**Kick-off: drill press stand for mains hand drills**

Home-workshop users own a hand drill but cannot drill square, repeatable holes with it. We want a bench stand that turns the drill into a small drill press. Plan for 50,000 a year.

**Drill and work**
- Holds drills with the standard 43 mm neck, and with 38 and 40 mm necks. Drills weigh up to 2 kg and are up to 70 mm wide; the cord is 6 mm thick and must stay out of the work.
- Reaches the middle of a 180 mm wide board.
- Work table at least 125 mm square. It takes a vice held by M8 hexagon bolts, and an 8 mm bit can run through the work.
- The drill holder rises to at least 220 mm above the table. The stand is no taller than 550 mm, handle raised, without the drill.

**Feed**
- At least 50 mm, with a depth scale and a stop that sets anywhere from 10 to 50 mm.
- 100 N on the middle of the handle's grip gives at least 200 N at the bit, anywhere in the feed.
- 200 N anywhere on the grip bends nothing for good.
- Let go, and the drill returns to the top by itself.
- Life: 25,000 full strokes.

**Accuracy**
- Unloaded, the drill shifts no more than 0.5 mm to either side.
- It does not swing round under 10 Nm of drilling torque.

**Handling**
- At most 2 kg without the drill.
- Ships in a flat carton. The buyer finishes assembly and makes every adjustment with one supplied tool, which has a place on the stand.
- Bolts to a bench with two M8 bolts, whose heads must not foul the work.
- Lives in an unheated garage among swarf and dust.

**Our shop**
We make small metal and plastic hardware. Our largest press is 45 t, and assembly is by hand, so no fitting or shimming on the line.

The designer's answer:

## What the numbers ask for

The thrust target needs a force ratio of 2 at the bit, plus whatever the return spring takes. The worst load is 200 N at the grip's tip with the bit stalled. A 180 mm board puts the bit 90 mm or more ahead of anything upright, so every thrust also tips the moving head. Drilling torque tries to swing the drill round its support.

## Choosing the layout

| Question | Options | Outcome |
|---|---|---|
| Feed | Rack and 12-tooth, module 1.5 pinion | 50 mm needs 50/9 = 5.6 rad, nearly a full turn: several spokes and cut teeth |
| | **Lever and link** | 60 mm in a 49° swing, plain pins |
| Stopping the swing | Key in the column | ±0.05 mm of play at 12.6 mm radius becomes ±0.48 mm at the drill, which leaves nothing for the bores' own play |
| | Second 25 mm column | adds 0.39 kg and breaks the 2 kg limit |
| | **Thin guide rod 43 mm ahead of the column** | light, and also serves as the depth stop |
| Return | Compression spring round the column | needs a clamped seat that the user must shift with the head |
| | **Extension spring between head and carriage** | moves with the head |

So a bracket clamps on the column at the chosen height and carries the lever's fulcrum. Below it a carriage slides, holding the drill 122 mm from the column's axis.

## One column, light enough

The column is a 25.23 mm tube, 390 mm long, with a 21.8 mm bore: 127 mm² × 390 × 7.85e-6 = 0.39 kg. A solid bar would weigh 1.53 kg. With the head at the top, the collar's underside is 248 mm above the table.

## Lever and link

The fulcrum is 76 mm from the link pin and the grip's middle is 277 mm out. The ratio there is about 3.6 near the top of the feed and 5.4 at the bottom, as the link leans. At mid-stroke, where the net thrust is lowest, 100 N gives 373 + 20 (drill) − 94 (spring) = 299 N before friction.

The lever cranks 30 mm sideways; a straight one would lie 26 mm from the drill's centre plane, inside a 70 mm wide drill. The crank puts the bar in twist. With 200 N at mid-grip: 200 × (187 − 30) × 0.707 = 22 Nm; 22,200/(0.284 × 20 × 4.76²) = 172 MPa shear, about 300 MPa equivalent. At the grip's tip, 325 mm out, it is 300 × 205/157 = 392 MPa. S355 would start to yield there at about 180 N, so the bar is S500MC, which yields at 500 MPa. It springs back more when cranked, so the tool overbends it.

Blanking the lever from sheet would take about 720 mm × 4.76 × 480 MPa = 1.6 MN, nearly four times our press. It is cropped from 20 mm slit strip instead.

## Fulcrum and height lock on one bolt

One M6 bolt behind the column closes the bracket's slit and clamps a flanged sleeve. The lever turns on the sleeve, never on the bolt, so working it cannot loosen the lock. At 5 Nm, beyond the lock nut's own drag, the bolt pulls 5/(0.2 × 0.006) = 4.2 kN, and friction holds about 2 × 0.15 × 4.2 = 1.26 kN. Use at 100 N and 10 Nm asks for about 0.3 kN along the column and 0.79 kN round it, 0.85 kN together. On an oily column, at 0.1, the lock holds only 0.84 kN, so it needs more than 5 Nm; how much the bolt and bracket can take must be worked out before release.

## Guide rod and depth stop

The 9.4 mm rod is locked in the carriage and slides in a 9.5 mm hole in the bracket. Its head lands on the bracket's boss. Drawing the rod up sets the travel from 5 to 60 mm. The lock screw bears on a flat, so its marks stay off the sliding surface. Closing the height lock draws the guide toward the column, so that hole is bored 0.04 mm further out than the carriage's.

## Return spring

Wire 2.2 mm, 20 mm outside, 28 coils: 81,500 × 2.2⁴/(8 × 17.8³ × 28) = 1.51 N/mm. Stretched from 85 to 117.2 mm it pulls 49 N at the top, and 139 N at full feed. The ends cone down to 12 mm hooks, because a hook's bending stress grows with its width.

## Table

Four keyhole slots let M8 bolt heads in. Ribs 13.5 mm apart under each slot keep the 13 mm hexagons from turning. Bench bolts sit in recesses 6 mm deep, below the table; an M8 head is 5.3 mm high, so it goes in without a washer.

## Pieces, materials and processes

| Piece | Material | Process and what it asks |
|---|---|---|
| Base, carriage, bracket | aluminium A380 | die cast: thin ribbed walls, draft; fits bored afterwards and masked from paint |
| Column | S235 tube | ground from 25.4 mm stock, chromed; a lead at each end |
| Lever | S500MC | pierced, cropped, cranked; generous bend radii, overbent for springback |
| Link | S235 | pierced and blanked |
| Link bolts | 23MnB4 | headed, thread rolled, hardened; radius at the shoulder |
| Pivot sleeve, depth rod | C10C | cold formed; modest heads |
| Spring | spring steel | coiled, stress relieved, plated, baked |
| Covers, pointer | ABS | moulded, 2 mm cover walls |
| Stop ring | PA6-GF30 | moulded with its slit; slides for the screw |
| Cap with cord hook, reducers | PP | moulded; must flex |
| Grip | TPE | moulded, tight on the lever |

Bought: M5 socket screws, a low-head M6 bolt, nuts, tapping screws, pins, an E-clip and a hex key. One 4 mm key fits every screw that the buyer assembles or adjusts, and clips to the near cover.

## Assembly order

1. Fit the collar's nut and screw; slide the carriage on the column.
2. Pin the slack spring in the bracket and slide the bracket on. Draw the lower hook out below the carriage, slip its dowel in and let it pull up into its notch.
3. Add the rod, its E-clip and lock screw, then the covers and pointer.
4. Build up lever, grip, link and sleeve on the bench. Fit them with the lock nut, pivot bolt and lower link bolt, the last with thread locker.
5. Add the stop ring and cap.
6. The buyer seats the column in the base and tightens two screws.

## Check against the brief

| Target | Verdict |
|---|---|
| 43, 40, 38 mm necks | met: 43 mm collar, two reducers |
| 70 mm wide drill | met: carriage front 39 mm from the drill axis, grip 52 mm |
| 6 mm cord | met: hook on the cap, 7.5 mm high inside, with a 4.6 mm mouth that the cord snaps through |
| Middle of a 180 mm board | met: 104 mm at the base socket, 98 mm at the stop ring |
| Table 125 mm, M8 vice, 8 mm bit | met: 142 mm, keyhole slots, 11 mm hole |
| Holder 220 mm up; height 550 mm | met: 248 mm; 478 mm with head and lever up |
| Feed 50 mm, scale, stop 10 to 50 mm | met: 60 mm, 2 mm marks, stop 5 to 60 mm; the lock screw's hold is to be tested |
| 200 N at the bit | to be tested: 299 N less friction |
| 200 N anywhere on the grip | lever met by estimate: 392 MPa in the crank with 200 N at the tip, where S500MC yields at 500 MPa; the rest not shown: column, castings and pins are to be worked out for 200 × 5.4 × 325/277 = 1.27 kN down on the carriage at full feed, which is 1.32 kN in the leaning link |
| Self return, 2 kg drill | to be tested: 49 N against an estimated 35 to 41 N |
| 25,000 strokes | to be tested on springs with the small hooks |
| Side shift 0.5 mm | to be tested: 0.085 × 122/43 − 0.035 = 0.21 mm each way; up to 0.4 mm at full feed if the carriage also tips in its bores; bore and rod tolerances must be set to stay within the limit |
| 10 Nm | to be tested: clamp as above, tighter than 5 Nm; rod estimated to yield at about 32 Nm; the two screws' hold on the column in the base is yet to be calculated |
| 2 kg | met by estimate, about 1.7 kg; to be weighed |
| Flat carton, one tool, M8 bench bolts | met: the upright packs 90 mm thick; the bench bolts' heads stay 0.7 mm below the table, but only without washers |
| Garage, swarf and dust | to be tested: column chromed, other main steel pieces zinc plated, castings painted, spring behind covers |
| 45 t press | met: the link, pierced and blanked in one stroke, needs 267 mm × 3.42 × 320 MPa = 0.29 MN of 0.44 |
| 50,000 a year | not shown: needs cycle times and the hours of hand assembly |
| No fitting or shimming | to be tested: fits come from ground and bored sizes, but the rod must still slide at the worst tolerances with the height lock closed |

Trade-offs I accept:
- A 3 kg drill may stop a few millimetres short of the top.
- The spring's hooks decide its life, so first deliveries need their hook size and 49 N preload checked.
- Changing the spring means taking off the pointer and punching out a pin.
- The cap is a soft top stop that can be forced.

What I don't accept is that the head and drill can drop on a hand when the lock is opened, unless the user supports them; the stop ring is only a catch. Before release the bracket needs a sprung friction pad that holds them on the column by itself, though setting the height will then take more effort. Head and 2 kg drill together weigh about 29 N. On an oily column, with friction of 0.1 at the pad and at the bore opposite, the pad's spring must press with 29/(2 × 0.1) = 145 N. On a dry one, at 0.3, lifting the head then takes 2 × 0.3 × 145 + 29 = 116 N. So the pad's material, its spring and the room for them in the bracket have to be worked out, and tried on oily and dry columns. Until then this need is **missed**: the model below has no friction pad.

design.py (build123d, millimetres) builds the pieces and their assembly, and ends with product, the parts list, where each made piece names the folder of its shop programs. Its other words: bodies: what moves as one, the first standing still; joins: how the copies of a body hold; joints: a tree, each at 0 in the pose drawn; after: joints that move first; holds_by: the pair that keeps a setting, or hand, or load; flexible: thin and springy; stops: copies that meet at the end of a range; loops: pins that close a linkage; springs: their two ends; order: each copy with the way it comes from, and how far; show: about six seconds of the product at work; beside: lies by the product; carries: the load of its use; yearly: how many are made in a year; spec: the ratings, loads, sizes and flows of such a product; aside: pushed off its place meanwhile. Part 1 of 2:

FILE: design.py
"""Lever-operated drill stand. The column stands on the origin and the drill hangs at -x; the lever is on the near side, -y."""
from math import acos, atan2, cos, hypot, radians, sin, tan

from build123d import *


REACH = 122  # column to drill axis
STROKE = 60
WALL, DRAFT, CORE_DRAFT, EDGE_R, ROOT_R = 3, 1.5, 2, 1.2, 1  # die castings
SHELL, PLASTIC_DRAFT, LEAST_DRAFT = 2, 1, 0.6  # mouldings
M5, M6, M5_AF, M6_AF, M6_BLANK = 5, 6, 8, 10, 5.35

# Column
TUBE_D, BORE = 25.4, 25.3  # the column is ground from the nearest stock tube, 1 inch
COLUMN_D, COLUMN_L = BORE - 0.07, 390
COLUMN_WALL, COLUMN_Z, COLUMN_LEAD, COLUMN_LEAD_L = 1.8, 2.5, 0.3, 1
COLUMN_ID = TUBE_D - 2 * COLUMN_WALL

# Base
BASE_W, BASE_H, BASE_CORNER, TAIL_R, TAIL_ANGLE = 150, 21, 15, 20, 39
TABLE_W, TABLE_Z = 143, 22
SLOT_W, SLOT_START, KEYHOLE_D, KEYHOLE_AT, CENTRE_D = 10, 20, 18, 82, 11
BENCH_D, BENCH_Y, RECESS_R, RECESS_Z, RECESS_FLARE = 10, 65, 12, 16, 20
SOCKET_D, SOCKET_Z, SPINE_W, SPINE_X, SPINE_Z = 34.5, 56, 12, 21, 47
COLUMN_SCREW_Z, COLUMN_SCREW_L = (14, 40), 14
BASE_WALL, RIB_W, RIB_FAN, RIB_Z, RIM_Z = 2.5, 2, 20, 6, 14
CHANNEL_W, CHANNEL_H, CHANNEL_L = 13.5, 4, 55  # for the head of an M8 bolt ISO 4017, 13 across flats

# Carriage; heights from its underside
CARRIAGE_Z, CARRIAGE_H, ARM_H, HEAD_W = 219, 100, 20, 32
SIDE, WINDOW_TOP, NOSE_Z = HEAD_W / 2, CARRIAGE_H - ARM_H, ARM_H / 2
FOOT_X, SLOPE = -83, 9  # foot and lean of the front face
COLLAR_BORE, COLLAR_D, COLLAR_CHAMFER, COLLAR_BLEND = 43, 52, 0.8, 20  # for the 43 mm Euronorm drill neck
NOSE_X, NOSE_W, NOSE_BLEND, NOSE_SEAT, HEAD_WELL_D, COLLAR_SLIT, SLIT = -150.5, 25, 9, 7.5, 10, 3, 2
SCOOP_X, SCOOP_Z, SCOOP_W = -69, 58, 26
LINK_X, LINK_Z, LINK_BOSS_D, LINK_BOSS_Y = -61.5, 62, 14, 22
ROD_X, ROD_HOLE, ROD_BOSS_D = -43, 9.5, 14
WINDOW_X, WINDOW_FOOT_X, WINDOW_STEP = -53, -61, (42, 50)
LEDGE_X, LEDGE_W, LEDGE_H = -13.8, 2.2, 2.2  # the covers lie on these ribs
LOCK_Z, LOCK_BOSS_D, LOCK_BOSS_H, LOCK_SCREW_L, PILLAR_FLOOR_Y = 90, 10, 2, 16, 10

# Bracket; heights from its underside
BRACKET_Z, BRACKET_H, ROD_BOSS_H, SIGHT_X, SIGHT_D = CARRIAGE_Z + CARRIAGE_H, 22, 9, -24, 11
PIVOT_X, PIVOT_Z, PIVOT_HOLE, PIVOT_BOSS_D, PIVOT_BOSS_Y = 21.5, BRACKET_H / 2, 6.6, 21.5, 25.5
PIVOT_NUT_Y, NUT_WELL_D, NUT_WELL_DEPTH = 6.5, 17, 4.5
CLAMP_D, CLAMP_BLEND = 38, 12  # the wall swells round the column to bear the bolt's pull
GUIDE_X = ROD_X - 0.04  # closing the clamp draws the rod's guide toward the column, into line with the rod

# Return spring, hooked on two pins: 49 N at the top stop, 139 N at full feed
SPRING_X, SPRING_D, SPRING_WIRE, SPRING_COILS, SPRING_FREE = -26, 20, 2.2, 28, 85
SPRING_HOOK_D = 12  # the end coils cone down to hooks this small, stressed to 820 MPa at full feed
SPRING_HOLE, PAD_W, PAD_Y, LOWER_PIN_Z, UPPER_PIN_Z, HOOK_DRAW = 22, 10, 11.2, 4.5, 15.5, 7
PIN_D, PIN_L, PIN_WALL = 4, 28, 0.8  # a slotted pin ISO 8752 above, a dowel ISO 2338 below
HOOKED = (PIN_D + SPRING_WIRE) / 2  # from a pin's axis to the wire that passes round it
SPRING_Z = CARRIAGE_Z + LOWER_PIN_Z - HOOKED
SPRING_L = BRACKET_Z + UPPER_PIN_Z + HOOKED - SPRING_Z

# Lever, link and their bolts
BAR_W, LEVER_T, LINK_T = 20, 4.76, 3.42  # stock gauges
LEVER_L, LEVER_ARM, LEVER_TAIL, LEVER_END_R, LEVER_TIP_R, LINK_L = 322, 76, 12, 6, 9, 70
CRANK_AT, CRANK, CRANK_ANGLE, CRANK_R = 90, 30, 45, 9
JOURNAL_D, LINK_JOURNAL, PIVOT_JOURNAL, JOURNAL_PLAY, BOLT_HOLE, SHOULDER_R = 10, 3.6, 5, 0.2, 6.4, 0.3
LINK_HEAD_AF, LINK_HEAD_H, LINK_THREAD_L = 13, 3, 13
SLEEVE_FLANGE_D, SLEEVE_FLANGE_T, SLEEVE_NECK = 16, 2, 3.5
SLEEVE_SEAT, PIVOT_BOLT_L, THREAD_RELIEF = 6, 50, 1.6
SLEEVE_L = SLEEVE_SEAT + PIVOT_JOURNAL + SLEEVE_FLANGE_T + SLEEVE_NECK
GRIP_AT, GRIP_L, GRIP_W, GRIP_T, GRIP_VENT, GRIP_GROOVES = 230, 95, 25, 10.5, 3, 4

# Depth rod
ROD_D, ROD_L, ROD_HEAD_D, ROD_HEAD_H = ROD_HOLE - 0.1, 116, 12, 3
FLAT_Y, FLAT_ENDS, FLAT_R = 4, (11, 74), 0.762  # the lock screw bears on this flat, below the sliding surface
CLIP_GROOVE_D, CLIP_T, CLIP_TOP = 7, 0.9, 5  # E-clip DIN 6799

# Mouldings
COVER_Y, COVER_STEP_Z, COVER_INSET, COVER_GAP = 17, 54, 2.5, 0.3
KEY_CLIP_X, KEY_CLIP_Z, KEY_CLIP_W, KEY_CLIP_H = (-52, -10), 35, 4.5, 7.2
JAW_THROAT, JAW_L, JAW_LEAD, JAW_LEAN = 4.25, 5, 1.2, 3  # for the key's corners, 4.62 across
COVER_SCREWS, POST_D, POST_Y, WELL_D = ((-70.5, 30), (-55.5, 30)), 6, 7, 9.5
POST_GAP = 0.2  # the posts stop short, so that the screws clamp the covers on the carriage
SNAP_Z, SNAP_W, SNAP_L, SNAP_X, SNAP_T, SNAP_BARB, CATCH_Y, LIP_H = (30, 70), 6, 4.5, 13.4, 1.3, 0.8, 2, 1.5  # hooks across the rear seam
PILOT_D, CAST_PILOT_D, SCREW_HOLE, SCREW_WELL = 2.3, 2.5, 3.3, 6.6  # for 2.9 tapping screws
POINTER_Z, POINTER_D, POINTER_H, POINTER_SEAT, POINTER_T = 10, 11, 5, 3, 2.3  # its screw's point lies above the spring's coils
SCALE_W, SCALE_T, SCALE_PITCH = 14, 1.2, 2
STOP_D, STOP_H, STOP_NOSE_X, STOP_SCREW_X, STOP_SEAT, STOP_NUT_Y = 30.5, 16, -24, -17, 10.5, 8
CAP_D, CAP_RIM, CAP_T, HOOK_W, HOOK_H = 26, 2.5, 3.3, 8, 13
HOOK_T, HOOK_TIP_Z = 2.2, 7.6  # a cord of 5.5 to 7 snaps in under its tip
CAP_PLUG_D, CAP_PLUG_L, CAP_PLUG_T = COLUMN_ID - 0.3, 14, 1.2
CAP_FIT = 0.5  # the barbs on its jaws are this much tight in the tube
GRIP_FIT, GRIP_RING_FIT, GRIP_RINGS_AT = 0.4, 1, (6, 16, 26)  # tight on the lever
REDUCER_H, REDUCER_FLANGE_D, REDUCER_FLANGE_T = 20, 48, 2.5  # sized to fit the collar
KEY_AF, KEY_LONG, KEY_SHORT = 4, 74, 29  # hex key ISO 2936, for the M5 cap screws

UP, DOWN, NEAR, FAR = (0, 0, 1), (0, 0, -1), (0, -1, 0), (0, 1, 0)
ON = (Align.CENTER, Align.CENTER, Align.MIN)
UNDER = (Align.CENTER, Align.CENTER, Align.MAX)
LEFT, RIGHT = (Align.MAX, Align.CENTER), (Align.MIN, Align.CENTER)
CUT = Mode.SUBTRACT


def front_x(z):
    """The sloping front of carriage and bracket, at z above the carriage's underside."""
    return FOOT_X + (z - ARM_H) * tan(radians(SLOPE))


def side_view(y):
    """The sketch plane (x, z) at y; it faces the near side."""
    return Plane.XZ.offset(-y)


def drafted(outline, depth, angle, root=0):
    """An outline drawn out with draft; root rounds the edges of its far end."""
    with BuildPart() as body:
        for face in outline.faces():
            extrude(face, amount=depth, taper=angle)
        if root:
            ends = body.faces().group_by(Axis((0, 0, 0), face.normal_at() * depth))[-1]
            fillet([edge for end in ends for edge in end.edges()], root)
    return body.part


def round_body(d, length, at, way, draft=0, root=0):
    """A boss, core pin or bore that starts d across and runs along way."""
    with BuildSketch(Plane(at, z_dir=way)) as outline:
        Circle(d / 2)
    return drafted(outline.sketch, length, draft, root)


def both_sides(half):
    return [half, half.mirror(Plane.XZ)]


def nut_pocket(af, x, y, z):
    """A drafted hexagon that opens to the far side from the nut's seat at y."""
    with BuildSketch(side_view(y)) as hexagon:
        with Locations((x, z)):
            RegularPolygon(af / 2 + 0.1, 6, major_radius=False, rotation=30)
    return drafted(hexagon.sketch, -SIDE, -DRAFT)


# Base

def base_plan(inset=0):
    half, slant = BASE_W / 2 - inset, radians(TAIL_ANGLE)
    apex = (TAIL_R - inset) / sin(slant)
    shoulder = apex - half / tan(slant)
    with BuildSketch() as plan:
        Polygon((-REACH - half, -half), (shoulder, -half), (apex, 0), (shoulder, half), (-REACH - half, half), align=None)
        fillet(plan.vertices().sort_by(Axis.X)[-1], TAIL_R - inset)
        fillet(plan.vertices().filter_by_position(Axis.X, -2 * REACH, -TAIL_R), BASE_CORNER - inset)
    return plan.sketch


def table_openings(grow=0):
    """Four keyhole slots for M8 vice bolts, and the hole that clears the bit."""
    with BuildSketch() as keyhole:
        with Locations(((SLOT_START + KEYHOLE_AT) / 2, 0)):
            SlotCenterToCenter(KEYHOLE_AT - SLOT_START, SLOT_W + 2 * grow)
        with Locations((KEYHOLE_AT, 0)):
            Circle(KEYHOLE_D / 2 + grow)
        fillet(keyhole.vertices().filter_by_position(Axis.X, KEYHOLE_AT - KEYHOLE_D, KEYHOLE_AT - 1), 4 - grow)
    with BuildSketch() as openings:
        with Locations((-REACH, 0)):
            Circle(CENTRE_D / 2 + grow)
            with PolarLocations(0, 4, 45):
                add(keyhole.sketch)
    return openings.sketch


def bench_recess(grow=0):
    r, flare, out = RECESS_R + grow, radians(RECESS_FLARE), 2 * RECESS_R
    x, y = r * cos(flare), BENCH_Y - r * sin(flare)
    with BuildSketch(Pos(-REACH, 0)) as recess:
        with BuildLine():
            Polyline((x, y), (x + out * tan(flare), y + out), (-x - out * tan(flare), y + out), (-x, y))
            ThreePointArc((-x, y), (0, BENCH_Y - r), (x, y))
        make_face()
    return recess.sketch


def channel_ribs(grow=0):
    """A pair under each slot keeps a vice bolt's head from turning."""
    width = RIB_W + 0.3
    with BuildSketch(Pos(-REACH, 0, RIM_Z)) as ribs:
        with PolarLocations(SLOT_START - RIB_W + CHANNEL_L / 2, 4, 45):
            with GridLocations(0, CHANNEL_W + width, 1, 2):
                SlotOverall(CHANNEL_L + 2 * grow, width + 2 * grow)
    return ribs.sketch


def base_hollow():
    """The ribbed underside."""
    cross_x = -REACH + BASE_W / 2
    with BuildSketch() as cells:
        add(base_plan(BASE_WALL))
        Circle(SOCKET_D / 2 - 1, mode=CUT)
        Rectangle(TAIL_R, BASE_W, align=RIGHT, mode=CUT)
        Rectangle(2 * REACH, RIB_W, align=LEFT, mode=CUT)
        for turn in (-RIB_FAN, RIB_FAN):
            Rectangle(-cross_x / cos(radians(turn)), RIB_W, turn, LEFT, CUT)
        with Locations((-REACH, 0), (cross_x, 0)):
            Rectangle(RIB_W, BASE_W, mode=CUT)
        with Locations((-REACH, 0)):
            Circle(CENTRE_D / 2 + BASE_WALL, mode=CUT)
        with Locations((-REACH, BASE_W / 2), (-REACH, -BASE_W / 2)):
            SlotCenterToCenter(BASE_W - 2 * BENCH_Y, BENCH_D + 2 * BASE_WALL, 90, mode=CUT)
        offset(amount=-BASE_WALL)
        offset(amount=BASE_WALL)
    with BuildSketch(Plane.XY.offset(RIM_Z)) as between_rims:
        add(cells.sketch)
        offset(amount=-0.7)
        add([table_openings(BASE_WALL), Pos(Z=-RIM_Z) * channel_ribs(0.2), *both_sides(bench_recess(BASE_WALL))], mode=CUT)
        offset(amount=-1.6)
        offset(amount=1.6)
    with BuildPart() as hollow:
        add(drafted(cells.sketch, RIM_Z, CORE_DRAFT))
        add(drafted(between_rims.sketch, BASE_H - BASE_WALL - RIM_Z, CORE_DRAFT, ROOT_R))
        with BuildSketch():  # the ribs stay clear of the bench
            with Locations((-REACH + 2 * RIB_Z, 0)):
                RectangleRounded(BASE_W + RIB_Z, 2 * (BENCH_Y - RECESS_R), 2 * RECESS_R)
        extrude(amount=RIB_Z, taper=45)
        add(round_body(CENTRE_D, RIM_Z, (-REACH, 0, RIM_Z), DOWN, -CORE_DRAFT))
        add(drafted(channel_ribs(), -CHANNEL_H, CORE_DRAFT), mode=CUT)
    return hollow.part


def base_casting():
    with BuildPart() as base:
        extrude(base_plan(), BASE_H, taper=DRAFT)
        fillet(base.edges().group_by(Axis.Z)[-1], ROOT_R)
        add(round_body(SOCKET_D, SOCKET_Z - BASE_H, (0, 0, BASE_H), UP, CORE_DRAFT))
        fillet(base.edges().filter_by(lambda edge: edge.is_closed), ROOT_R)
        with BuildSketch() as spine:  # takes the column screws
            with Locations((SPINE_X, 0)):
                RectangleRounded(SPINE_W, SPINE_W, 3, align=LEFT)
        add(drafted(spine.sketch, SPINE_Z, 1, EDGE_R))
        with BuildSketch(Plane.XY.offset(BASE_H)):
            with Locations((-REACH, 0)):
                RectangleRounded(TABLE_W, TABLE_W, BASE_CORNER - (BASE_W - TABLE_W) / 2)
        extrude(amount=TABLE_Z - BASE_H, taper=20)
        add(base_hollow(), mode=CUT)
        add(drafted(Pos(Z=RIM_Z) * table_openings(), TABLE_Z - RIM_Z, -CORE_DRAFT), mode=CUT)
        add(both_sides(drafted(Pos(Z=TABLE_Z) * bench_recess(), RECESS_Z - TABLE_Z, 5, ROOT_R)), mode=CUT)
        add(both_sides(round_body(BENCH_D, RECESS_Z, (-REACH, BENCH_Y, RECESS_Z), DOWN, CORE_DRAFT)), mode=CUT)
    return base.part


def make_base():
    with BuildPart() as base:
        add(base_casting())
        with Locations((0, 0, SOCKET_Z)):
            Hole(BORE / 2, SOCKET_Z - COLUMN_Z)
        add([round_body(M5, SPINE_X, (0, 0, z), (1, 0, 0)) for z in COLUMN_SCREW_Z], mode=CUT)
    return base.part


# Carriage and bracket

def tray(depth, front, bosses):
    """The pocket that cores out an arm, round the column and the other bosses."""
    with BuildSketch() as plan:
        Rectangle(-front, HEAD_W - 2 * WALL, align=LEFT)
        Circle(BORE / 2 + WALL, mode=CUT)
        add(bosses, mode=CUT)
        offset(amount=-2.5)
        offset(amount=2.5)
    return drafted(plan.sketch, depth, CORE_DRAFT, ROOT_R)


def pin_pads():
    with BuildSketch() as pads:
        with Locations((SPRING_X, SIDE), (SPRING_X, -SIDE)):
            RectangleRounded(PAD_W, 2 * (SIDE - PAD_Y), ROOT_R)
    return pads.sketch


def top_cores():
    """The scoop in the carriage's front, the upper arm's pocket and the spring's way through it."""
    with BuildSketch(Plane.XY.offset(CARRIAGE_H)) as scoop:
        with Locations((SCOOP_X, 0)):
            RectangleRounded(SCOOP_W, SCOOP_W, 2.5, align=LEFT)
    with BuildSketch() as bosses:
        with Locations((ROD_X, 0)):
            Circle(ROD_BOSS_D / 2 - 0.5)
            Rectangle(SIDE, LOCK_BOSS_D - 1, 90, RIGHT)
    return [drafted(scoop.sketch, SCOOP_Z - CARRIAGE_H, DRAFT, ROOT_R),
            tray(ARM_H - WALL, SCOOP_X + WALL, bosses.sketch).mirror(Plane.XY.offset(CARRIAGE_H / 2)),
            round_body(SPRING_HOLE, ARM_H + WALL, (SPRING_X, 0, CARRIAGE_H), DOWN, DRAFT)]


def pin_notch():
    """Open below: the spring's pull keeps its lower pin here."""
    r, lean = PIN_D / 2 + 0.1, tan(radians(CORE_DRAFT))
    with BuildSketch() as mouth:
        with Locations((SPRING_X, 0)):
            Rectangle(2 * (r + LOWER_PIN_Z * lean), PIN_L + 0.8)
    with BuildPart() as notch:
        extrude(mouth.sketch, LOWER_PIN_Z + PIN_D / 2, taper=CORE_DRAFT)
        fillet(notch.edges().group_by(Axis.Z)[-1].filter_by(Axis.Y), PIN_D / 2 - 0.1)
    return notch.part


def bottom_cores():
    """The lower arm's ribbed pockets and the spring's way through it."""
    with BuildSketch() as bosses:
        add(pin_pads())
        with Locations((-REACH, 0)):
            Circle(COLLAR_D / 2)
        with Locations((FOOT_X + RIB_W, 0), (WINDOW_FOOT_X, 0)):
            Rectangle(RIB_W, HEAD_W)
    return [tray(ARM_H - WALL, -REACH, bosses.sketch), round_body(SPRING_HOLE, ARM_H + WALL, (SPRING_X, 0, 0), UP, DRAFT), pin_notch()]


def pillar_pocket():
    """Cores out the carriage's pillar behind the link's boss."""
    with BuildSketch(side_view(SIDE)) as pocket:
        with Locations((LINK_X + 0.5, LINK_Z + 4)):
            SlotCenterToCenter(8, 10.5, 90)
    return drafted(pocket.sketch, SIDE + PILLAR_FLOOR_Y, CORE_DRAFT, ROOT_R)


def cover_outline(y, grow=0):
    """A cover seen from the side; it steps round the link's boss."""
    low, high, step_x = ARM_H + COVER_GAP, WINDOW_TOP - COVER_GAP, WINDOW_X + 1
    with BuildSketch(side_view(y)) as outline:
        Polygon((front_x(low) + COVER_INSET, low), (HEAD_W, low), (HEAD_W, high), (step_x, high),
                (step_x, COVER_STEP_Z), (front_x(COVER_STEP_Z) + COVER_INSET, COVER_STEP_Z), align=None)
        fillet(outline.vertices(), 1.5)
        if grow:
            offset(amount=grow)
    return outline.sketch

def carriage_casting():
    with BuildPart() as carriage:
        with BuildSketch() as plan:
            Circle(SIDE)
            Rectangle(REACH, HEAD_W, align=LEFT)
            Rectangle(ARM_H - NOSE_X, NOSE_W, align=LEFT)
            with Locations((-REACH, 0)):
                Circle(COLLAR_D / 2)
            fillet(plan.vertices().filter_by_position(Axis.X, -REACH + 1, FOOT_X), COLLAR_BLEND)
            fillet(plan.vertices().filter_by_position(Axis.X, NOSE_X, -REACH - 1), NOSE_BLEND)
        extrude(amount=CARRIAGE_H)
        with BuildSketch(Plane.XZ) as profile:
            Polygon((NOSE_X, 0), (HEAD_W, 0), (HEAD_W, CARRIAGE_H), (front_x(CARRIAGE_H), CARRIAGE_H), (FOOT_X, ARM_H), (NOSE_X, ARM_H), align=None)
            fillet(profile.vertices().sort_by_distance((FOOT_X, ARM_H, 0))[0], 3)
            with Locations((NOSE_X, NOSE_Z)):
                Circle(NOSE_Z)
        extrude(amount=COLLAR_D, both=True, mode=Mode.INTERSECT)
        across = carriage.edges().filter_by(Axis.Y).sort_by(Axis.Z)
        fillet(carriage.edges() - carriage.edges().filter_by(Axis.Z) - across[:-1], EDGE_R)

        with BuildSketch(Plane.XZ) as window:
            Polygon((WINDOW_FOOT_X, ARM_H), (HEAD_W, ARM_H), (HEAD_W, WINDOW_TOP), (WINDOW_X, WINDOW_TOP),
                    (WINDOW_X, WINDOW_STEP[1]), (WINDOW_FOOT_X, WINDOW_STEP[0]), align=None)
            fillet(window.vertices(), 2.5)
            with Locations((LEDGE_X, ARM_H), (LEDGE_X, WINDOW_TOP)):
                Rectangle(LEDGE_W, 2 * LEDGE_H, mode=CUT)
            fillet(window.vertices().filter_by_position(Axis.X, SPRING_X, 0), 0.8)
        add(both_sides(drafted(window.sketch, SIDE, -DRAFT)), mode=CUT)
        with BuildSketch(side_view(-SIDE)) as pocket:  # leaves a web in the pillar
            low, high, inset = ARM_H + 2, COVER_STEP_Z - 1, COVER_INSET + 1
            Polygon((front_x(low) + inset, low), (WINDOW_FOOT_X - 2.5, low), (WINDOW_FOOT_X - 2.5, WINDOW_STEP[0] + 1),
                    (WINDOW_X - 3, high), (front_x(high) + inset, high), align=None)
            fillet(pocket.vertices(), 2)
        add(both_sides(drafted(pocket.sketch, WALL / 2 - SIDE, CORE_DRAFT, ROOT_R)), mode=CUT)
        add(both_sides(drafted(cover_outline(SHELL - COVER_Y, COVER_GAP), SHELL, -3)), mode=CUT)
        well_x, well_z = COVER_SCREWS[0]
        add(both_sides(round_body(WELL_D + 0.5, WALL, (well_x, 0, well_z), FAR, -CORE_DRAFT)), mode=CUT)

        add(round_body(LINK_BOSS_D, LINK_BOSS_Y - SIDE, (LINK_X, -SIDE, LINK_Z), NEAR, 3))
        add(round_body(BOLT_HOLE, THREAD_RELIEF, (LINK_X, -LINK_BOSS_Y, LINK_Z), FAR, 5), mode=CUT)  # clears the bolt's run-out
        add(round_body(LOCK_BOSS_D, LOCK_BOSS_H, (ROD_X, SIDE, LOCK_Z), FAR, 5))
        fillet(carriage.edges(Select.LAST).filter_by(GeomType.CIRCLE).sort_by(Axis.Y)[0], ROOT_R)
        add(both_sides(round_body(M5 + 0.3, NOSE_SEAT, (NOSE_X, 0, NOSE_Z), FAR, -CORE_DRAFT)), mode=CUT)
        add([round_body(HEAD_WELL_D, SIDE - NOSE_SEAT, (NOSE_X, -SIDE, NOSE_Z), FAR, CORE_DRAFT, 0.4),
             nut_pocket(M5_AF, NOSE_X, NOSE_SEAT, NOSE_Z), pillar_pocket()], mode=CUT)
        add(top_cores(), mode=CUT)
        add(bottom_cores(), mode=CUT)
    return carriage.part


def make_carriage():
    with BuildPart() as carriage:
        add(carriage_casting())
        Hole(BORE / 2)
        with Locations((-REACH, 0, ARM_H)):
            CounterSinkHole(COLLAR_BORE / 2, COLLAR_BORE / 2 + COLLAR_CHAMFER, counter_sink_angle=90)
        with Locations((NOSE_X, 0, 0)):
            Box(2 * ARM_H, COLLAR_SLIT, ARM_H, align=ON, mode=CUT)
        add([round_body(ROD_HOLE, ARM_H + 1, (ROD_X, 0, CARRIAGE_H), DOWN),
             round_body(M6, LINK_BOSS_Y, (LINK_X, 0, LINK_Z), NEAR),
             round_body(M5, HEAD_W, (ROD_X, 0, LOCK_Z), FAR)], mode=CUT)
    return carriage.part


def bracket_hollows():
    """The pockets in the bracket's underside, ahead of the column and behind it."""
    with BuildSketch() as bosses:
        add(pin_pads())
        with Locations((ROD_X, 0)):
            Circle(ROD_BOSS_D / 2 - 0.5)
    with BuildPart() as rear:
        with BuildSketch():
            with Locations((PIVOT_X + 0.5, SLIT / 4)):
                Rectangle(13, 13, align=(Align.CENTER, Align.MAX))
        extrude(amount=BRACKET_H - WALL - 1, taper=CORE_DRAFT)
        fillet(rear.edges() - rear.edges().group_by(Axis.Z)[0], 3.5)
    return [tray(BRACKET_H - WALL, front_x(CARRIAGE_H + BRACKET_H) + SHELL, bosses.sketch), rear.part,
            round_body(SPRING_D + 1.4, BRACKET_H - WALL, (SPRING_X, 0, 0), UP, DRAFT, 0.5)]


def nut_well():
    """In the bracket's far side."""
    with BuildPart() as well:
        add(round_body(NUT_WELL_D, NUT_WELL_DEPTH + 1, (PIVOT_X, SIDE + 1, PIVOT_Z), NEAR, 3, ROOT_R))
        add(nut_pocket(M6_AF, PIVOT_X, PIVOT_NUT_Y, PIVOT_Z))
    return well.part


def sleeve_seat():
    """In the pivot boss; it takes the lever's side load off the clamp bolt."""
    return round_body(JOURNAL_D + 0.15, SLEEVE_SEAT, (PIVOT_X, SLEEVE_SEAT - PIVOT_BOSS_Y, PIVOT_Z), NEAR, -CORE_DRAFT)


def bracket_casting():
    with BuildPart() as bracket:
        with BuildSketch() as plan:
            Rectangle(2 * REACH, HEAD_W)
            Circle(CLAMP_D / 2)
            fillet(plan.vertices().filter_by_position(Axis.X, -SIDE, SIDE), CLAMP_BLEND)
        extrude(amount=BRACKET_H)
        with BuildSketch(Plane.XZ):
            Polygon((front_x(CARRIAGE_H), 0), (PIVOT_X, 0), (PIVOT_X, BRACKET_H), (front_x(CARRIAGE_H + BRACKET_H), BRACKET_H), align=None)
            with Locations((PIVOT_X, PIVOT_Z)):
                Circle(PIVOT_Z)
        extrude(amount=CLAMP_D, both=True, mode=Mode.INTERSECT)
        fillet(bracket.edges() - bracket.edges().filter_by(Axis.Z) - bracket.edges().filter_by(Axis.Y).filter_by_position(Axis.X, 0, REACH), EDGE_R)
        add(round_body(ROD_BOSS_D, ROD_BOSS_H, (ROD_X, 0, BRACKET_H), UP, 3))
        fillet(bracket.edges(Select.LAST).filter_by(GeomType.CIRCLE), ROOT_R)
        add(round_body(PIVOT_BOSS_D, PIVOT_BOSS_Y - SIDE + 1, (PIVOT_X, 1 - SIDE, PIVOT_Z), NEAR, DRAFT))
        add([*bracket_hollows(), nut_well(), sleeve_seat()], mode=CUT)
        add(round_body(SIGHT_D, WALL, (SIGHT_X, 0, BRACKET_H), DOWN, 3), mode=CUT)  # shows the spring's hook as its pin goes in
    return bracket.part


def make_bracket():
    with BuildPart() as bracket:
        add(bracket_casting())
        Hole(BORE / 2)
        with Locations((GUIDE_X, 0)):
            Hole(ROD_HOLE / 2)
        with Locations((PIVOT_X, 0)):
            Box(2 * PIVOT_X, SLIT, BRACKET_H, align=ON, mode=CUT)
        add([round_body(PIVOT_HOLE, 2 * HEAD_W, (PIVOT_X, SIDE, PIVOT_Z), NEAR),
             round_body(CAST_PILOT_D, SIDE, (SPRING_X, SIDE, POINTER_Z), NEAR),
             round_body(PIN_D, HEAD_W, (SPRING_X, SIDE, UPPER_PIN_Z), NEAR)], mode=CUT)  # right through, to punch the spring's pin out
    return bracket.part


# Steel pieces

def column_outline():
    """(r, z) of the ground face, with a lead at each end for the bores that slide on."""
    r = COLUMN_D / 2
    return [(r - COLUMN_LEAD, 0), (r, COLUMN_LEAD_L), (r, COLUMN_L - COLUMN_LEAD_L), (r - COLUMN_LEAD, COLUMN_L)]


def make_column():
    with BuildPart() as column:
        with BuildSketch(Plane.XZ):
            Polygon((COLUMN_ID / 2, 0), *column_outline(), (COLUMN_ID / 2, COLUMN_L), align=None)
        revolve(axis=Axis.Z)
    return column.part


def make_lever():
    """Along x from the pivot, lying on its inner face; the crank takes the grip clear of the drill."""
    run, skew = CRANK / tan(radians(CRANK_ANGLE)), LEVER_T * tan(radians(CRANK_ANGLE / 2))
    inner = [(-LEVER_TAIL, 0), (CRANK_AT + skew, 0), (CRANK_AT + run + skew, CRANK), (LEVER_L, CRANK)]
    outer = [(LEVER_L, CRANK + LEVER_T), (CRANK_AT + run, CRANK + LEVER_T), (CRANK_AT, LEVER_T), (-LEVER_TAIL, LEVER_T)]
    with BuildPart() as lever:
        with BuildSketch(Plane.XZ) as edge:
            Polygon(*inner, *outer, align=None)
            for face in (inner, outer):
                fillet(edge.vertices().sort_by_distance((*face[1], 0))[0], CRANK_R + LEVER_T)
                fillet(edge.vertices().sort_by_distance((*face[2], 0))[0], CRANK_R)
        extrude(amount=BAR_W / 2, both=True)
        fillet(lever.edges().filter_by(Axis.Z).group_by(Axis.X)[0], LEVER_END_R)
        fillet(lever.edges().filter_by(Axis.Z).group_by(Axis.X)[-1], LEVER_TIP_R)
        Hole((JOURNAL_D + JOURNAL_PLAY) / 2)
        with Locations((LEVER_ARM, 0)):
            Hole(BOLT_HOLE / 2)
    return lever.part


def make_link():
    with BuildPart() as link:
        with BuildSketch():
            with Locations((LINK_L / 2, 0)):
                SlotCenterToCenter(LINK_L, BAR_W)
            with Locations((0, 0), (LINK_L, 0)):
                Circle((JOURNAL_D + JOURNAL_PLAY) / 2, mode=CUT)
        extrude(amount=LINK_T)
    return link.part


def hexagon(af, height, z=0):
    """A nut's or bolt head's hexagon, its upper corners turned off at 30 degrees."""
    with BuildPart() as body:
        with BuildSketch(Plane.XY.offset(z)):
            RegularPolygon(af / 2, 6, major_radius=False, rotation=30)
        extrude(amount=height)
        add(round_body(af - 0.4, height, (0, 0, z + height), DOWN, -60), mode=Mode.INTERSECT)
    return body.part


def make_link_bolt():
    """A journal above z = 0; below, a rolled M6 thread that ends one pitch short of the shoulder."""
    with BuildPart() as bolt:
        Cylinder(JOURNAL_D / 2, LINK_JOURNAL, align=ON)
        Cylinder(M6_BLANK / 2, LINK_THREAD_L, align=UNDER)
        inner, outer = bolt.edges().filter_by(GeomType.CIRCLE).group_by(Axis.Z)[1].sort_by(SortBy.RADIUS)
        fillet([inner, outer], SHOULDER_R)
        with Locations((0, 0, -1)):
            Cylinder(M6 / 2, LINK_THREAD_L - 1, align=UNDER)
        add(hexagon(LINK_HEAD_AF, LINK_HEAD_H, LINK_JOURNAL), rotation=(0, 0, 30))
    return bolt.part


def make_pivot_sleeve():
    """The pivot bolt clamps it on the floor of its seat, z = 0; the lever turns on it, under the flange."""
    flange_z = SLEEVE_SEAT + PIVOT_JOURNAL
    with BuildPart() as sleeve:
        Cylinder(JOURNAL_D / 2, SLEEVE_L, align=ON)
        chamfer(sleeve.edges().filter_by(GeomType.CIRCLE), SHOULDER_R)
        with Locations((0, 0, flange_z)):
            Cylinder(SLEEVE_FLANGE_D / 2, SLEEVE_FLANGE_T, align=ON)
        Hole(BOLT_HOLE / 2)
    return sleeve.part


def make_rod():
    with BuildPart() as rod:
        Cylinder(ROD_D / 2, ROD_L, align=ON)
        with Locations((0, 0, ROD_L)):
            Cylinder(ROD_HEAD_D / 2, ROD_HEAD_H, align=ON)
        rims = rod.edges().filter_by(GeomType.CIRCLE).sort_by(Axis.Z)
        chamfer([rims[0], rims[-1]], 0.6)
        with BuildSketch(Plane.XY.offset(CLIP_TOP)):
            Circle(ROD_D)
            Circle(CLIP_GROOVE_D / 2, mode=CUT)
        extrude(amount=-CLIP_T - 0.05, mode=CUT)
        with BuildSketch(Plane.YZ):
            with Locations((FLAT_Y, sum(FLAT_ENDS) / 2)):
                RectangleRounded(ROD_D, FLAT_ENDS[1] - FLAT_ENDS[0], FLAT_R, align=RIGHT)
        extrude(amount=ROD_D, both=True, mode=CUT)
    return rod.part


def make_spring():
    with BuildPart() as spring:
        Cylinder(SPRING_D / 2, SPRING_L, align=ON)
        Hole(SPRING_D / 2 - SPRING_WIRE)
        with BuildSketch(Plane.XZ):
            with Locations((0, HOOKED + HOOK_DRAW / 2), (0, SPRING_L - HOOKED - HOOK_DRAW / 2)):
                SlotCenterToCenter(HOOK_DRAW, PIN_D, 90)
        extrude(amount=SPRING_D, both=True, mode=CUT)
    return spring.part


# Mouldings

def cover_shell():
    """The near half, in the carriage's frame; it wraps a quarter of the way round the column."""
    with BuildPart() as shell:
        with BuildSketch():
            with Locations((FOOT_X / 2, 0)):
                SlotCenterToCenter(-FOOT_X, 2 * COVER_Y)
                SlotCenterToCenter(-FOOT_X, 2 * (COVER_Y - SHELL), mode=CUT)
        extrude(amount=CARRIAGE_H)
        add(drafted(cover_outline(-COVER_Y - 1), -COVER_Y - 1, PLASTIC_DRAFT), mode=Mode.INTERSECT)
    return shell.part


def key_clip_gaps():
    """Each clip's window, which narrows to the throat between its jaws, and the lead-in beyond."""
    with BuildSketch(side_view(-COVER_Y - JAW_L)) as throats:
        with Locations([(x, KEY_CLIP_Z) for x in KEY_CLIP_X]):
            Rectangle(KEY_CLIP_W, JAW_THROAT)
    return drafted(throats.sketch, -JAW_L - SHELL, -JAW_LEAN), drafted(throats.sketch, JAW_LEAD, -25)


def at_seam(x, y, width, depth, draft, heights=SNAP_Z):
    """A block at each hook of the rear seam, outward of x, drawn from y toward the near side."""
    with BuildSketch(side_view(y)) as blocks:
        with Locations([(x, z) for z in heights]):
            Rectangle(SNAP_W, width, align=RIGHT)
    return drafted(blocks.sketch, depth, draft)


def seam_pads(y, heights=SNAP_Z):
    """They thicken the far half's wall from y outward."""
    with BuildPart() as pads:
        add(at_seam(SNAP_X - 0.2, y, SNAP_W + 2 * SHELL, y - COVER_Y / 2, -PLASTIC_DRAFT, heights))
        Cylinder(COVER_Y - 1, CARRIAGE_H, align=ON, mode=Mode.INTERSECT)
    return pads.part


def seam_lip():
    """On the near cover, between the hooks; it lies inside the far cover and keeps them engaged."""
    middle = [CARRIAGE_H / 2]
    with BuildPart() as lip:
        add(at_seam(SNAP_X - 0.2, 0, SNAP_W + 2 * SHELL, -LIP_H, PLASTIC_DRAFT, middle))
        with BuildSketch():
            Polygon((0, 0), (COVER_Y - SHELL - 0.05, 0), (COVER_Y - SHELL - 0.25, LIP_H), (0, LIP_H), align=None)
        extrude(amount=CARRIAGE_H, mode=Mode.INTERSECT)
        add(seam_pads(0, middle).mirror(Plane.XZ))
    return lip.part


def catch_windows():
    """The far cover's hooks snap into these."""
    return at_seam(SNAP_X + 0.8, -CATCH_Y, SNAP_W + 1, COVER_Y, -PLASTIC_DRAFT)


def hook_windows():
    """The mould reaches the barbs' backs through these."""
    return at_seam(SNAP_X + SNAP_T, -CATCH_Y - 0.05, SNAP_W, -COVER_Y, -PLASTIC_DRAFT)


def snap_hooks():
    tip, barb = SNAP_X + SNAP_T - 0.1, SNAP_X + SNAP_T + SNAP_BARB
    with BuildPart() as hooks:
        with BuildSketch():
            Polygon((0, -SNAP_L), (tip, -SNAP_L), (barb, -CATCH_Y - 0.5), (barb, 0), (0, 0), align=None)
        extrude(amount=CARRIAGE_H)
        add(at_seam(SNAP_X, 0, SNAP_W, SNAP_L, PLASTIC_DRAFT), mode=Mode.INTERSECT)
    return hooks.part


def make_near_cover():
    post_h = COVER_Y - SHELL - POST_Y - POST_GAP
    with BuildPart() as cover:
        add(cover_shell())
        for x, z in COVER_SCREWS:
            add(round_body(POST_D, post_h, (x, SHELL - COVER_Y, z), FAR, PLASTIC_DRAFT))
            add(round_body(PILOT_D, post_h + 0.5, (x, -POST_Y - POST_GAP, z), NEAR, LEAST_DRAFT), mode=CUT)
        with BuildSketch(side_view(-COVER_Y)) as clips:  # the hex key snaps in between their jaws
            with Locations([(x, KEY_CLIP_Z) for x in KEY_CLIP_X]):
                RectangleRounded(KEY_CLIP_W, KEY_CLIP_H, 0.7)
        add(drafted(clips.sketch, JAW_L + JAW_LEAD, JAW_LEAN))
        add(key_clip_gaps(), mode=CUT)
        add([seam_pads(SNAP_L + 0.3).mirror(Plane.XZ), seam_lip()])
        add(catch_windows(), mode=CUT)
    return cover.part


def screw_wells():
    """The far cover's counterbores and screw holes."""
    return [hole for x, z in COVER_SCREWS for hole in (
        round_body(SCREW_WELL, COVER_Y + POST_Y - SHELL, (x, COVER_Y, z), NEAR, LEAST_DRAFT),
        round_body(SCREW_HOLE, SHELL, (x, SHELL - POST_Y, z), NEAR, PLASTIC_DRAFT))]


def make_far_cover():
    """Carries the screw wells, the seam's hooks and the depth scale."""
    with BuildPart() as cover:
        add(cover_shell().mirror(Plane.XZ))
        with BuildSketch(side_view(COVER_Y)):
            with Locations((SPRING_X, CARRIAGE_H / 2)):
                RectangleRounded(SCALE_W, STROKE + 4, 1.5)
        extrude(amount=-SCALE_T)
        with BuildSketch(side_view(COVER_Y + SCALE_T)):
            for depth in range(0, STROKE + 1, SCALE_PITCH):
                with Locations((SPRING_X + SCALE_W / 2 - 1, ARM_H + depth)):
                    Rectangle(6 if depth % 10 else 12, 0.7, align=LEFT)
        extrude(amount=0.3, taper=10, mode=CUT)
        add([round_body(WELL_D, COVER_Y - SHELL + POST_Y, (x, COVER_Y - SHELL, z), NEAR, LEAST_DRAFT) for x, z in COVER_SCREWS])
        add([seam_pads(0), snap_hooks()])
        add([*screw_wells(), hook_windows()], mode=CUT)
    return cover.part


def make_pointer():
    """Its screw is on z and its finger along -y; z = 0 lies on the bracket."""
    length, top = CARRIAGE_H - ARM_H + POINTER_Z, (0, 0, POINTER_H)
    with BuildPart() as pointer:
        with BuildSketch(Plane.XY.offset(POINTER_H)) as finger:
            Polygon((-3.5, 0), (-2.5, 6 - length), (-0.4, -length), (0.4, -length), (2.5, 6 - length), (3.5, 0), align=None)
        add(drafted(finger.sketch, -POINTER_T, PLASTIC_DRAFT))
        add(round_body(POINTER_D, POINTER_H, top, DOWN, PLASTIC_DRAFT))
        add(round_body(SCREW_WELL, POINTER_H - POINTER_SEAT, top, DOWN, PLASTIC_DRAFT), mode=CUT)
        add(round_body(SCREW_HOLE, POINTER_H, top, DOWN, PLASTIC_DRAFT), mode=CUT)
    return pointer.part


def stop_ring_cores():
    """The bore's upper half and the pockets beside it, and the ways for screw and nut."""
    x, z = STOP_SCREW_X, STOP_H / 2
    with BuildSketch(Plane.XY.offset(STOP_H)) as pockets:
        with Locations((STOP_NOSE_X + SHELL, 0)):
            with GridLocations(0, 2 * 5.5, 1, 2):
                Rectangle(-STOP_NOSE_X / 2, 5, align=RIGHT)
        Circle(BORE / 2 + SHELL, mode=CUT)
        fillet(pockets.vertices(), 0.8)
    pins = both_sides(round_body(2.8, z, (-9.6, 12, STOP_H), DOWN, PLASTIC_DRAFT))  # core out the corners
    return {"top": [round_body(BORE, z, (0, 0, z), UP, -LEAST_DRAFT), drafted(pockets.sketch, -3.5, PLASTIC_DRAFT), *pins],
            "near": [round_body(HEAD_WELL_D - 0.8, SIDE, (x, -STOP_SEAT, z), NEAR, -PLASTIC_DRAFT),
                     round_body(M5 + 0.4, STOP_SEAT, (x, 0, z), NEAR, -LEAST_DRAFT)],
            "far": [nut_pocket(M5_AF, x, STOP_NUT_Y, z), round_body(M5 + 0.4, STOP_NUT_Y, (x, 0, z), FAR, -LEAST_DRAFT)]}


def make_stop_ring():
    cores = stop_ring_cores()
    with BuildPart() as ring:
        with BuildSketch(Plane.XY.offset(STOP_H)) as plan:
            Circle(STOP_D / 2)
            Rectangle(-STOP_NOSE_X, STOP_D, align=LEFT)
            Rectangle(STOP_D, SLIT, align=LEFT, mode=CUT)
            fillet(plan.vertices().group_by(Axis.X)[0], 1.5)
        add(drafted(plan.sketch, -STOP_H, LEAST_DRAFT))
        add([core.mirror(Plane.XY.offset(STOP_H / 2)) for core in cores["top"]], mode=CUT)
        for group in cores.values():
            add(group, mode=CUT)
    return ring.part

def cap_hollow():
    """Hollows the plug and slits it into four springy jaws."""
    with BuildSketch(Plane.XY.offset(-CAP_PLUG_L)) as slits:
        for turn in (0, 90):
            Rectangle(CAP_D, SLIT, turn)
    with BuildPart() as hollow:
        add(round_body(CAP_PLUG_D - 2 * CAP_PLUG_T, CAP_PLUG_L + 1.4, (0, 0, -CAP_PLUG_L), UP, LEAST_DRAFT, 1))
        add(drafted(slits.sketch, CAP_PLUG_L - 1, PLASTIC_DRAFT))
    return hollow.part


def make_cap():
    root, crest, rim = CAP_PLUG_D / 2, (COLUMN_ID + CAP_FIT) / 2, CAP_D / 2
    barb = [(r, z - CAP_PLUG_L) for r, z in ((crest, 1.5), (crest, 2.5), (root, 2.7))]
    with BuildPart() as cap:
        with BuildSketch(Plane.XZ) as section:
            Polygon((0, -CAP_PLUG_L), (root - 0.2, -CAP_PLUG_L), *barb, (root, 0), (rim, 0.1), (rim, CAP_RIM), (0, CAP_T), align=None)
            fillet(section.vertices().sort_by_distance((rim, CAP_RIM, 0))[0], 1)
        revolve(axis=Axis.Z)
        with BuildSketch(Plane.XZ) as hook:  # holds the drill's cord
            Polygon((5.5, SHELL), (9.5, SHELL), (5, HOOK_H), (-5, HOOK_H), (-7.5, HOOK_TIP_Z + 1), (-5.3, HOOK_TIP_Z),
                    (-3.5, HOOK_H - HOOK_T), (3.2, HOOK_H - HOOK_T), align=None)
            fillet(hook.vertices().filter_by_position(Axis.Y, CAP_T, HOOK_H - 1), 1)
            fillet(hook.vertices().group_by(Axis.Y)[-1], 3.5)
        add(both_sides(drafted(hook.sketch, HOOK_W / 2, PLASTIC_DRAFT, 0.6)))
        add(cap_hollow(), mode=CUT)
    return cap.part


def grip_hollow():
    """Tight on the lever, with three rings that bite near the mouth, and vented at the tip."""
    with BuildPart() as hollow:
        with BuildSketch() as plan:
            Rectangle(LEVER_L - GRIP_AT, BAR_W - GRIP_FIT, align=RIGHT)
            fillet(plan.vertices().group_by(Axis.X)[-1], LEVER_TIP_R - GRIP_FIT / 2)
        extrude(amount=(LEVER_T - GRIP_FIT) / 2, both=True)
        with BuildSketch(*[Plane.YZ.offset(x) for x in GRIP_RINGS_AT]):
            Rectangle(GRIP_W, GRIP_T)
            Rectangle(BAR_W - GRIP_RING_FIT, LEVER_T - GRIP_RING_FIT, mode=CUT)
        extrude(amount=2, mode=CUT)
        add(round_body(GRIP_VENT, GRIP_L, (0, 0, 0), (1, 0, 0)))
    return hollow.part


def make_grip():
    with BuildPart() as grip:
        with BuildSketch() as plan:
            SlotOverall(2 * GRIP_L, GRIP_W)
        add(drafted(plan.sketch, GRIP_T / 2, 3, 2))
        with BuildSketch(Plane.XY.offset(GRIP_T / 2)):
            with Locations((GRIP_L / 2 - 4, 0)):
                with GridLocations(0, 4, 1, GRIP_GROOVES):
                    SlotOverall(GRIP_L - 16, 1.4)
        extrude(amount=-0.4, taper=30, mode=CUT)
        split(bisect_by=Plane.YZ)
        mirror(about=Plane.XY)
        add(grip_hollow(), mode=CUT)
    return grip.part


def reducer_bore(neck):
    return round_body(neck + 0.05, REDUCER_H + 2, (0, 0, -1), UP, LEAST_DRAFT)


def reducer(neck, gap):
    """A slit sleeve that takes the collar down to a smaller drill neck; it stands on its flange."""
    with BuildPart() as sleeve:
        add(round_body(REDUCER_FLANGE_D, REDUCER_FLANGE_T, (0, 0, 0), UP, 3, 1))
        add(round_body(COLLAR_BORE, REDUCER_H, (0, 0, 0), UP, LEAST_DRAFT))
        fillet(sleeve.edges().filter_by(GeomType.CIRCLE).sort_by_distance((0, 0, REDUCER_FLANGE_T))[0], 0.6)
        add(reducer_bore(neck), mode=CUT)
        with BuildSketch(Plane.YZ):
            Polygon((-gap / 2, 0), (gap / 2, 0), (gap / 2 + 0.4, REDUCER_H), (-gap / 2 - 0.4, REDUCER_H), align=None)
        extrude(amount=COLLAR_D, mode=CUT)
    return sleeve.part


def make_reducer_40():
    return reducer(40, 8)


def make_reducer_38():
    return reducer(38, 4)


# Bought parts

def make_cap_screw(length, d=M5, head_d=8.5, head_h=5):
    """ISO 4762 M5, or DIN 7984 M6 with its low head; both take the 4 mm key."""
    with BuildPart() as screw:
        Cylinder(head_d / 2, head_h, align=ON)
        Cylinder(d / 2, length, align=UNDER)
        chamfer(screw.edges().sort_by(Axis.Z)[0], 0.6)
        chamfer(screw.edges().sort_by(Axis.Z)[-1], 0.4)
        with BuildSketch(Plane.XY.offset(head_h)):
            RegularPolygon(KEY_AF / 2, 6, major_radius=False)
        extrude(amount=-2.75, mode=CUT)
    return screw.part


def make_tapping_screw():
    """Pan head, 2.9 x 9.5."""
    with BuildPart() as screw:
        with BuildSketch(Plane.XZ):
            Polygon((0, -9.5), (0.3, -9.5), (1.45, -7.2), (1.45, 0), (2.75, 0), (2.75, 1.4), (1.8, 2.4), (0, 2.4), align=None)
        revolve(axis=Axis.Z)
        with Locations((0, 0, 2.4)):
            for turn in (0, 90):
                Box(2.8, 0.6, 1.3, (0, 0, turn), UNDER, CUT)
    return screw.part


def make_nut(d, af, height, collar=0):
    """ISO 4032, or ISO 7040 with the collar that holds its nylon ring."""
    with BuildPart() as nut:
        add(hexagon(af, height))
        if collar:
            add(round_body(af - 0.6, collar, (0, 0, height), UP, 20))
        Hole(d / 2)
    return nut.part


def make_dowel():
    """ISO 2338."""
    with BuildPart() as dowel:
        Cylinder(PIN_D / 2, PIN_L, align=ON)
        chamfer(dowel.edges().filter_by(GeomType.CIRCLE), 0.4)
    return dowel.part


def make_pin():
    """ISO 8752 as fitted; free, it is 4.4 across."""
    with BuildPart() as pin:
        Cylinder(PIN_D / 2, PIN_L, align=ON)
        chamfer(pin.edges().filter_by(GeomType.CIRCLE), 0.6, 0.3)
        Hole(PIN_D / 2 - PIN_WALL)
        Box(PIN_D, 0.3, PIN_L, align=(Align.MIN, Align.CENTER, Align.MIN), mode=CUT)
    return pin.part


def make_e_clip():
    with BuildPart() as clip:
        with BuildSketch():
            Circle(CLIP_GROOVE_D)
            Circle(CLIP_GROOVE_D / 2, mode=CUT)
            Rectangle(CLIP_GROOVE_D, 5.8, align=RIGHT, mode=CUT)
        extrude(amount=CLIP_T)
    return clip.part


def make_key():
    with BuildPart() as key:
        with BuildLine():
            FilletPolyline((KEY_LONG - KEY_AF / 2, 0), (0, 0), (0, KEY_AF / 2 - KEY_SHORT), radius=1.5 * KEY_AF)
        with BuildSketch(Plane.YZ.offset(KEY_LONG - KEY_AF / 2)):
            RegularPolygon(KEY_AF / 2, 6, major_radius=False)
        sweep()
    return key.part


# Places and travels, with the carriage at its top stop

def facing(way, x, y, z):
    """Places a part with its z axis toward the NEAR or the FAR side."""
    return Location((x, y, z), (-90 * way[1], 0, 0))


LINK_FOOT = Vector(LINK_X, -LINK_BOSS_Y, CARRIAGE_Z + LINK_Z)
PIVOT = Vector(PIVOT_X, LINK_FOOT.Y - LINK_JOURNAL, BRACKET_Z + PIVOT_Z)
RUN, RISE = PIVOT_X - LINK_X, LINK_FOOT.Z - PIVOT.Z
SPAN = hypot(RUN, RISE)
LEVER_ANGLE = atan2(RISE, RUN) + acos((LEVER_ARM**2 + SPAN**2 - LINK_L**2) / (2 * LEVER_ARM * SPAN))
ALONG = Vector(-cos(LEVER_ANGLE), 0, sin(LEVER_ANGLE))
KNUCKLE = PIVOT + ALONG * LEVER_ARM
ROD_Z, ROD_LIFT = CARRIAGE_Z + ARM_H, WINDOW_TOP - ARM_H - CLIP_TOP
STOP_Z = CARRIAGE_Z - STOP_H
STOP_DROP, HEAD_RISE = STOP_Z - SOCKET_Z, COLUMN_Z + COLUMN_L - BRACKET_Z - BRACKET_H

if __name__ == "__main__":
    on_carriage, on_lever = Pos(Z=CARRIAGE_Z), Plane(PIVOT, ALONG, NEAR).location
    on_link = Plane(LINK_FOOT - (0, (LINK_JOURNAL - LINK_T) / 2, 0), KNUCKLE - LINK_FOOT + (0, LINK_JOURNAL, 0), NEAR).location
    link_bolt, tapping_screw = make_link_bolt(), make_tapping_screw()
    column_screw, m5_nut = make_cap_screw(COLUMN_SCREW_L), make_nut(M5, M5_AF, 4.7)
    lock_nut = make_nut(M6, M6_AF, 5.2, 1.8)
    assembly = Compound(children=[
        Location() * make_base(),  # Base-1
        Pos(Z=COLUMN_Z) * make_column(),  # Column-1
        *[Location((COLUMN_D / 2 + COLUMN_SCREW_L, 0, z), (0, 90, 0)) * column_screw for z in COLUMN_SCREW_Z],  # Column screw
        Pos(Z=COLUMN_Z + COLUMN_L) * make_cap(),  # Cap-1
        Pos(Z=STOP_Z) * make_stop_ring(),  # Stop ring-1
        facing(NEAR, STOP_SCREW_X, -STOP_SEAT, STOP_Z + STOP_H / 2) * make_cap_screw(25),  # Stop screw-1
        facing(FAR, STOP_SCREW_X, STOP_NUT_Y, STOP_Z + STOP_H / 2) * m5_nut,  # M5 nut-1
        on_carriage * make_carriage(),  # Carriage-1
        facing(NEAR, NOSE_X, -NOSE_SEAT, CARRIAGE_Z + NOSE_Z) * make_cap_screw(20),  # Collar screw-1
        facing(FAR, NOSE_X, NOSE_SEAT, CARRIAGE_Z + NOSE_Z) * m5_nut,  # M5 nut-2
        on_carriage * make_near_cover(),  # Near cover-1
        on_carriage * make_far_cover(),  # Far cover-1
        *[facing(FAR, x, SHELL - POST_Y, CARRIAGE_Z + z) * tapping_screw for x, z in COVER_SCREWS],  # Tapping screw
        Pos(Z=BRACKET_Z) * make_bracket(),  # Bracket-1
        facing(FAR, SPRING_X, SIDE, BRACKET_Z + POINTER_Z) * Rot(Z=180) * make_pointer(),  # Pointer-1
        facing(FAR, SPRING_X, SIDE + POINTER_SEAT, BRACKET_Z + POINTER_Z) * tapping_screw,  # Tapping screw-3
        Pos(SPRING_X, 0, SPRING_Z) * make_spring(),  # Spring-1
        facing(NEAR, SPRING_X, PIN_L / 2, BRACKET_Z + UPPER_PIN_Z) * make_pin(),  # Spring pin-1
        facing(NEAR, SPRING_X, PIN_L / 2, CARRIAGE_Z + LOWER_PIN_Z) * make_dowel(),  # Hook pin-1
        Pos(ROD_X, 0, ROD_Z) * make_rod(),  # Depth rod-1
        Pos(ROD_X, 0, ROD_Z + CLIP_TOP - CLIP_T) * make_e_clip(),  # E-clip-1
        facing(FAR, ROD_X, FLAT_Y + LOCK_SCREW_L, CARRIAGE_Z + LOCK_Z) * make_cap_screw(LOCK_SCREW_L),  # Rod lock screw-1
        facing(FAR, PIVOT_X, PIVOT_NUT_Y, PIVOT.Z) * lock_nut,  # Lock nut-2
        facing(NEAR, PIVOT_X, SLEEVE_SEAT - PIVOT_BOSS_Y, PIVOT.Z) * make_pivot_sleeve(),  # Pivot sleeve-1
        facing(NEAR, PIVOT_X, SLEEVE_SEAT - PIVOT_BOSS_Y - SLEEVE_L, PIVOT.Z) * make_cap_screw(PIVOT_BOLT_L, M6, 10, 4),  # Pivot bolt-1
        on_lever * make_lever(),  # Lever-1
        on_lever * Pos(GRIP_AT, 0, CRANK + LEVER_T / 2) * make_grip(),  # Grip-1
        on_link * make_link(),  # Link-1
        facing(FAR, *KNUCKLE) * link_bolt,  # Link bolt-1
        facing(NEAR, *LINK_FOOT) * link_bolt,  # Link bolt-2
        facing(NEAR, *(KNUCKLE - (0, LEVER_T, 0))) * lock_nut,  # Lock nut-1
        Location((-103, 369, 0), (0, 0, -125)) * make_reducer_40(),  # Reducer 40-1
        Location((-19, 323, 0), (0, 0, -118)) * make_reducer_38(),  # Reducer 38-1
        Location((-120, 240, KEY_AF / 2), (0, 0, -75)) * make_key(),  # Hex key-1
    ])

SILVER, ZINC, BLACK = "#b9bcc4 paint", "zinc steel", "#2e2e32 plastic"
ON_COLUMN = {"slide": [-STOP_DROP, HEAD_RISE], "turn": [-180, 180]}
# It stands by itself; for drilling, two M8 bolts of the user's hold the base to the bench
product = {
    "name": "Lever-operated drill stand",
    "yearly": 50000,
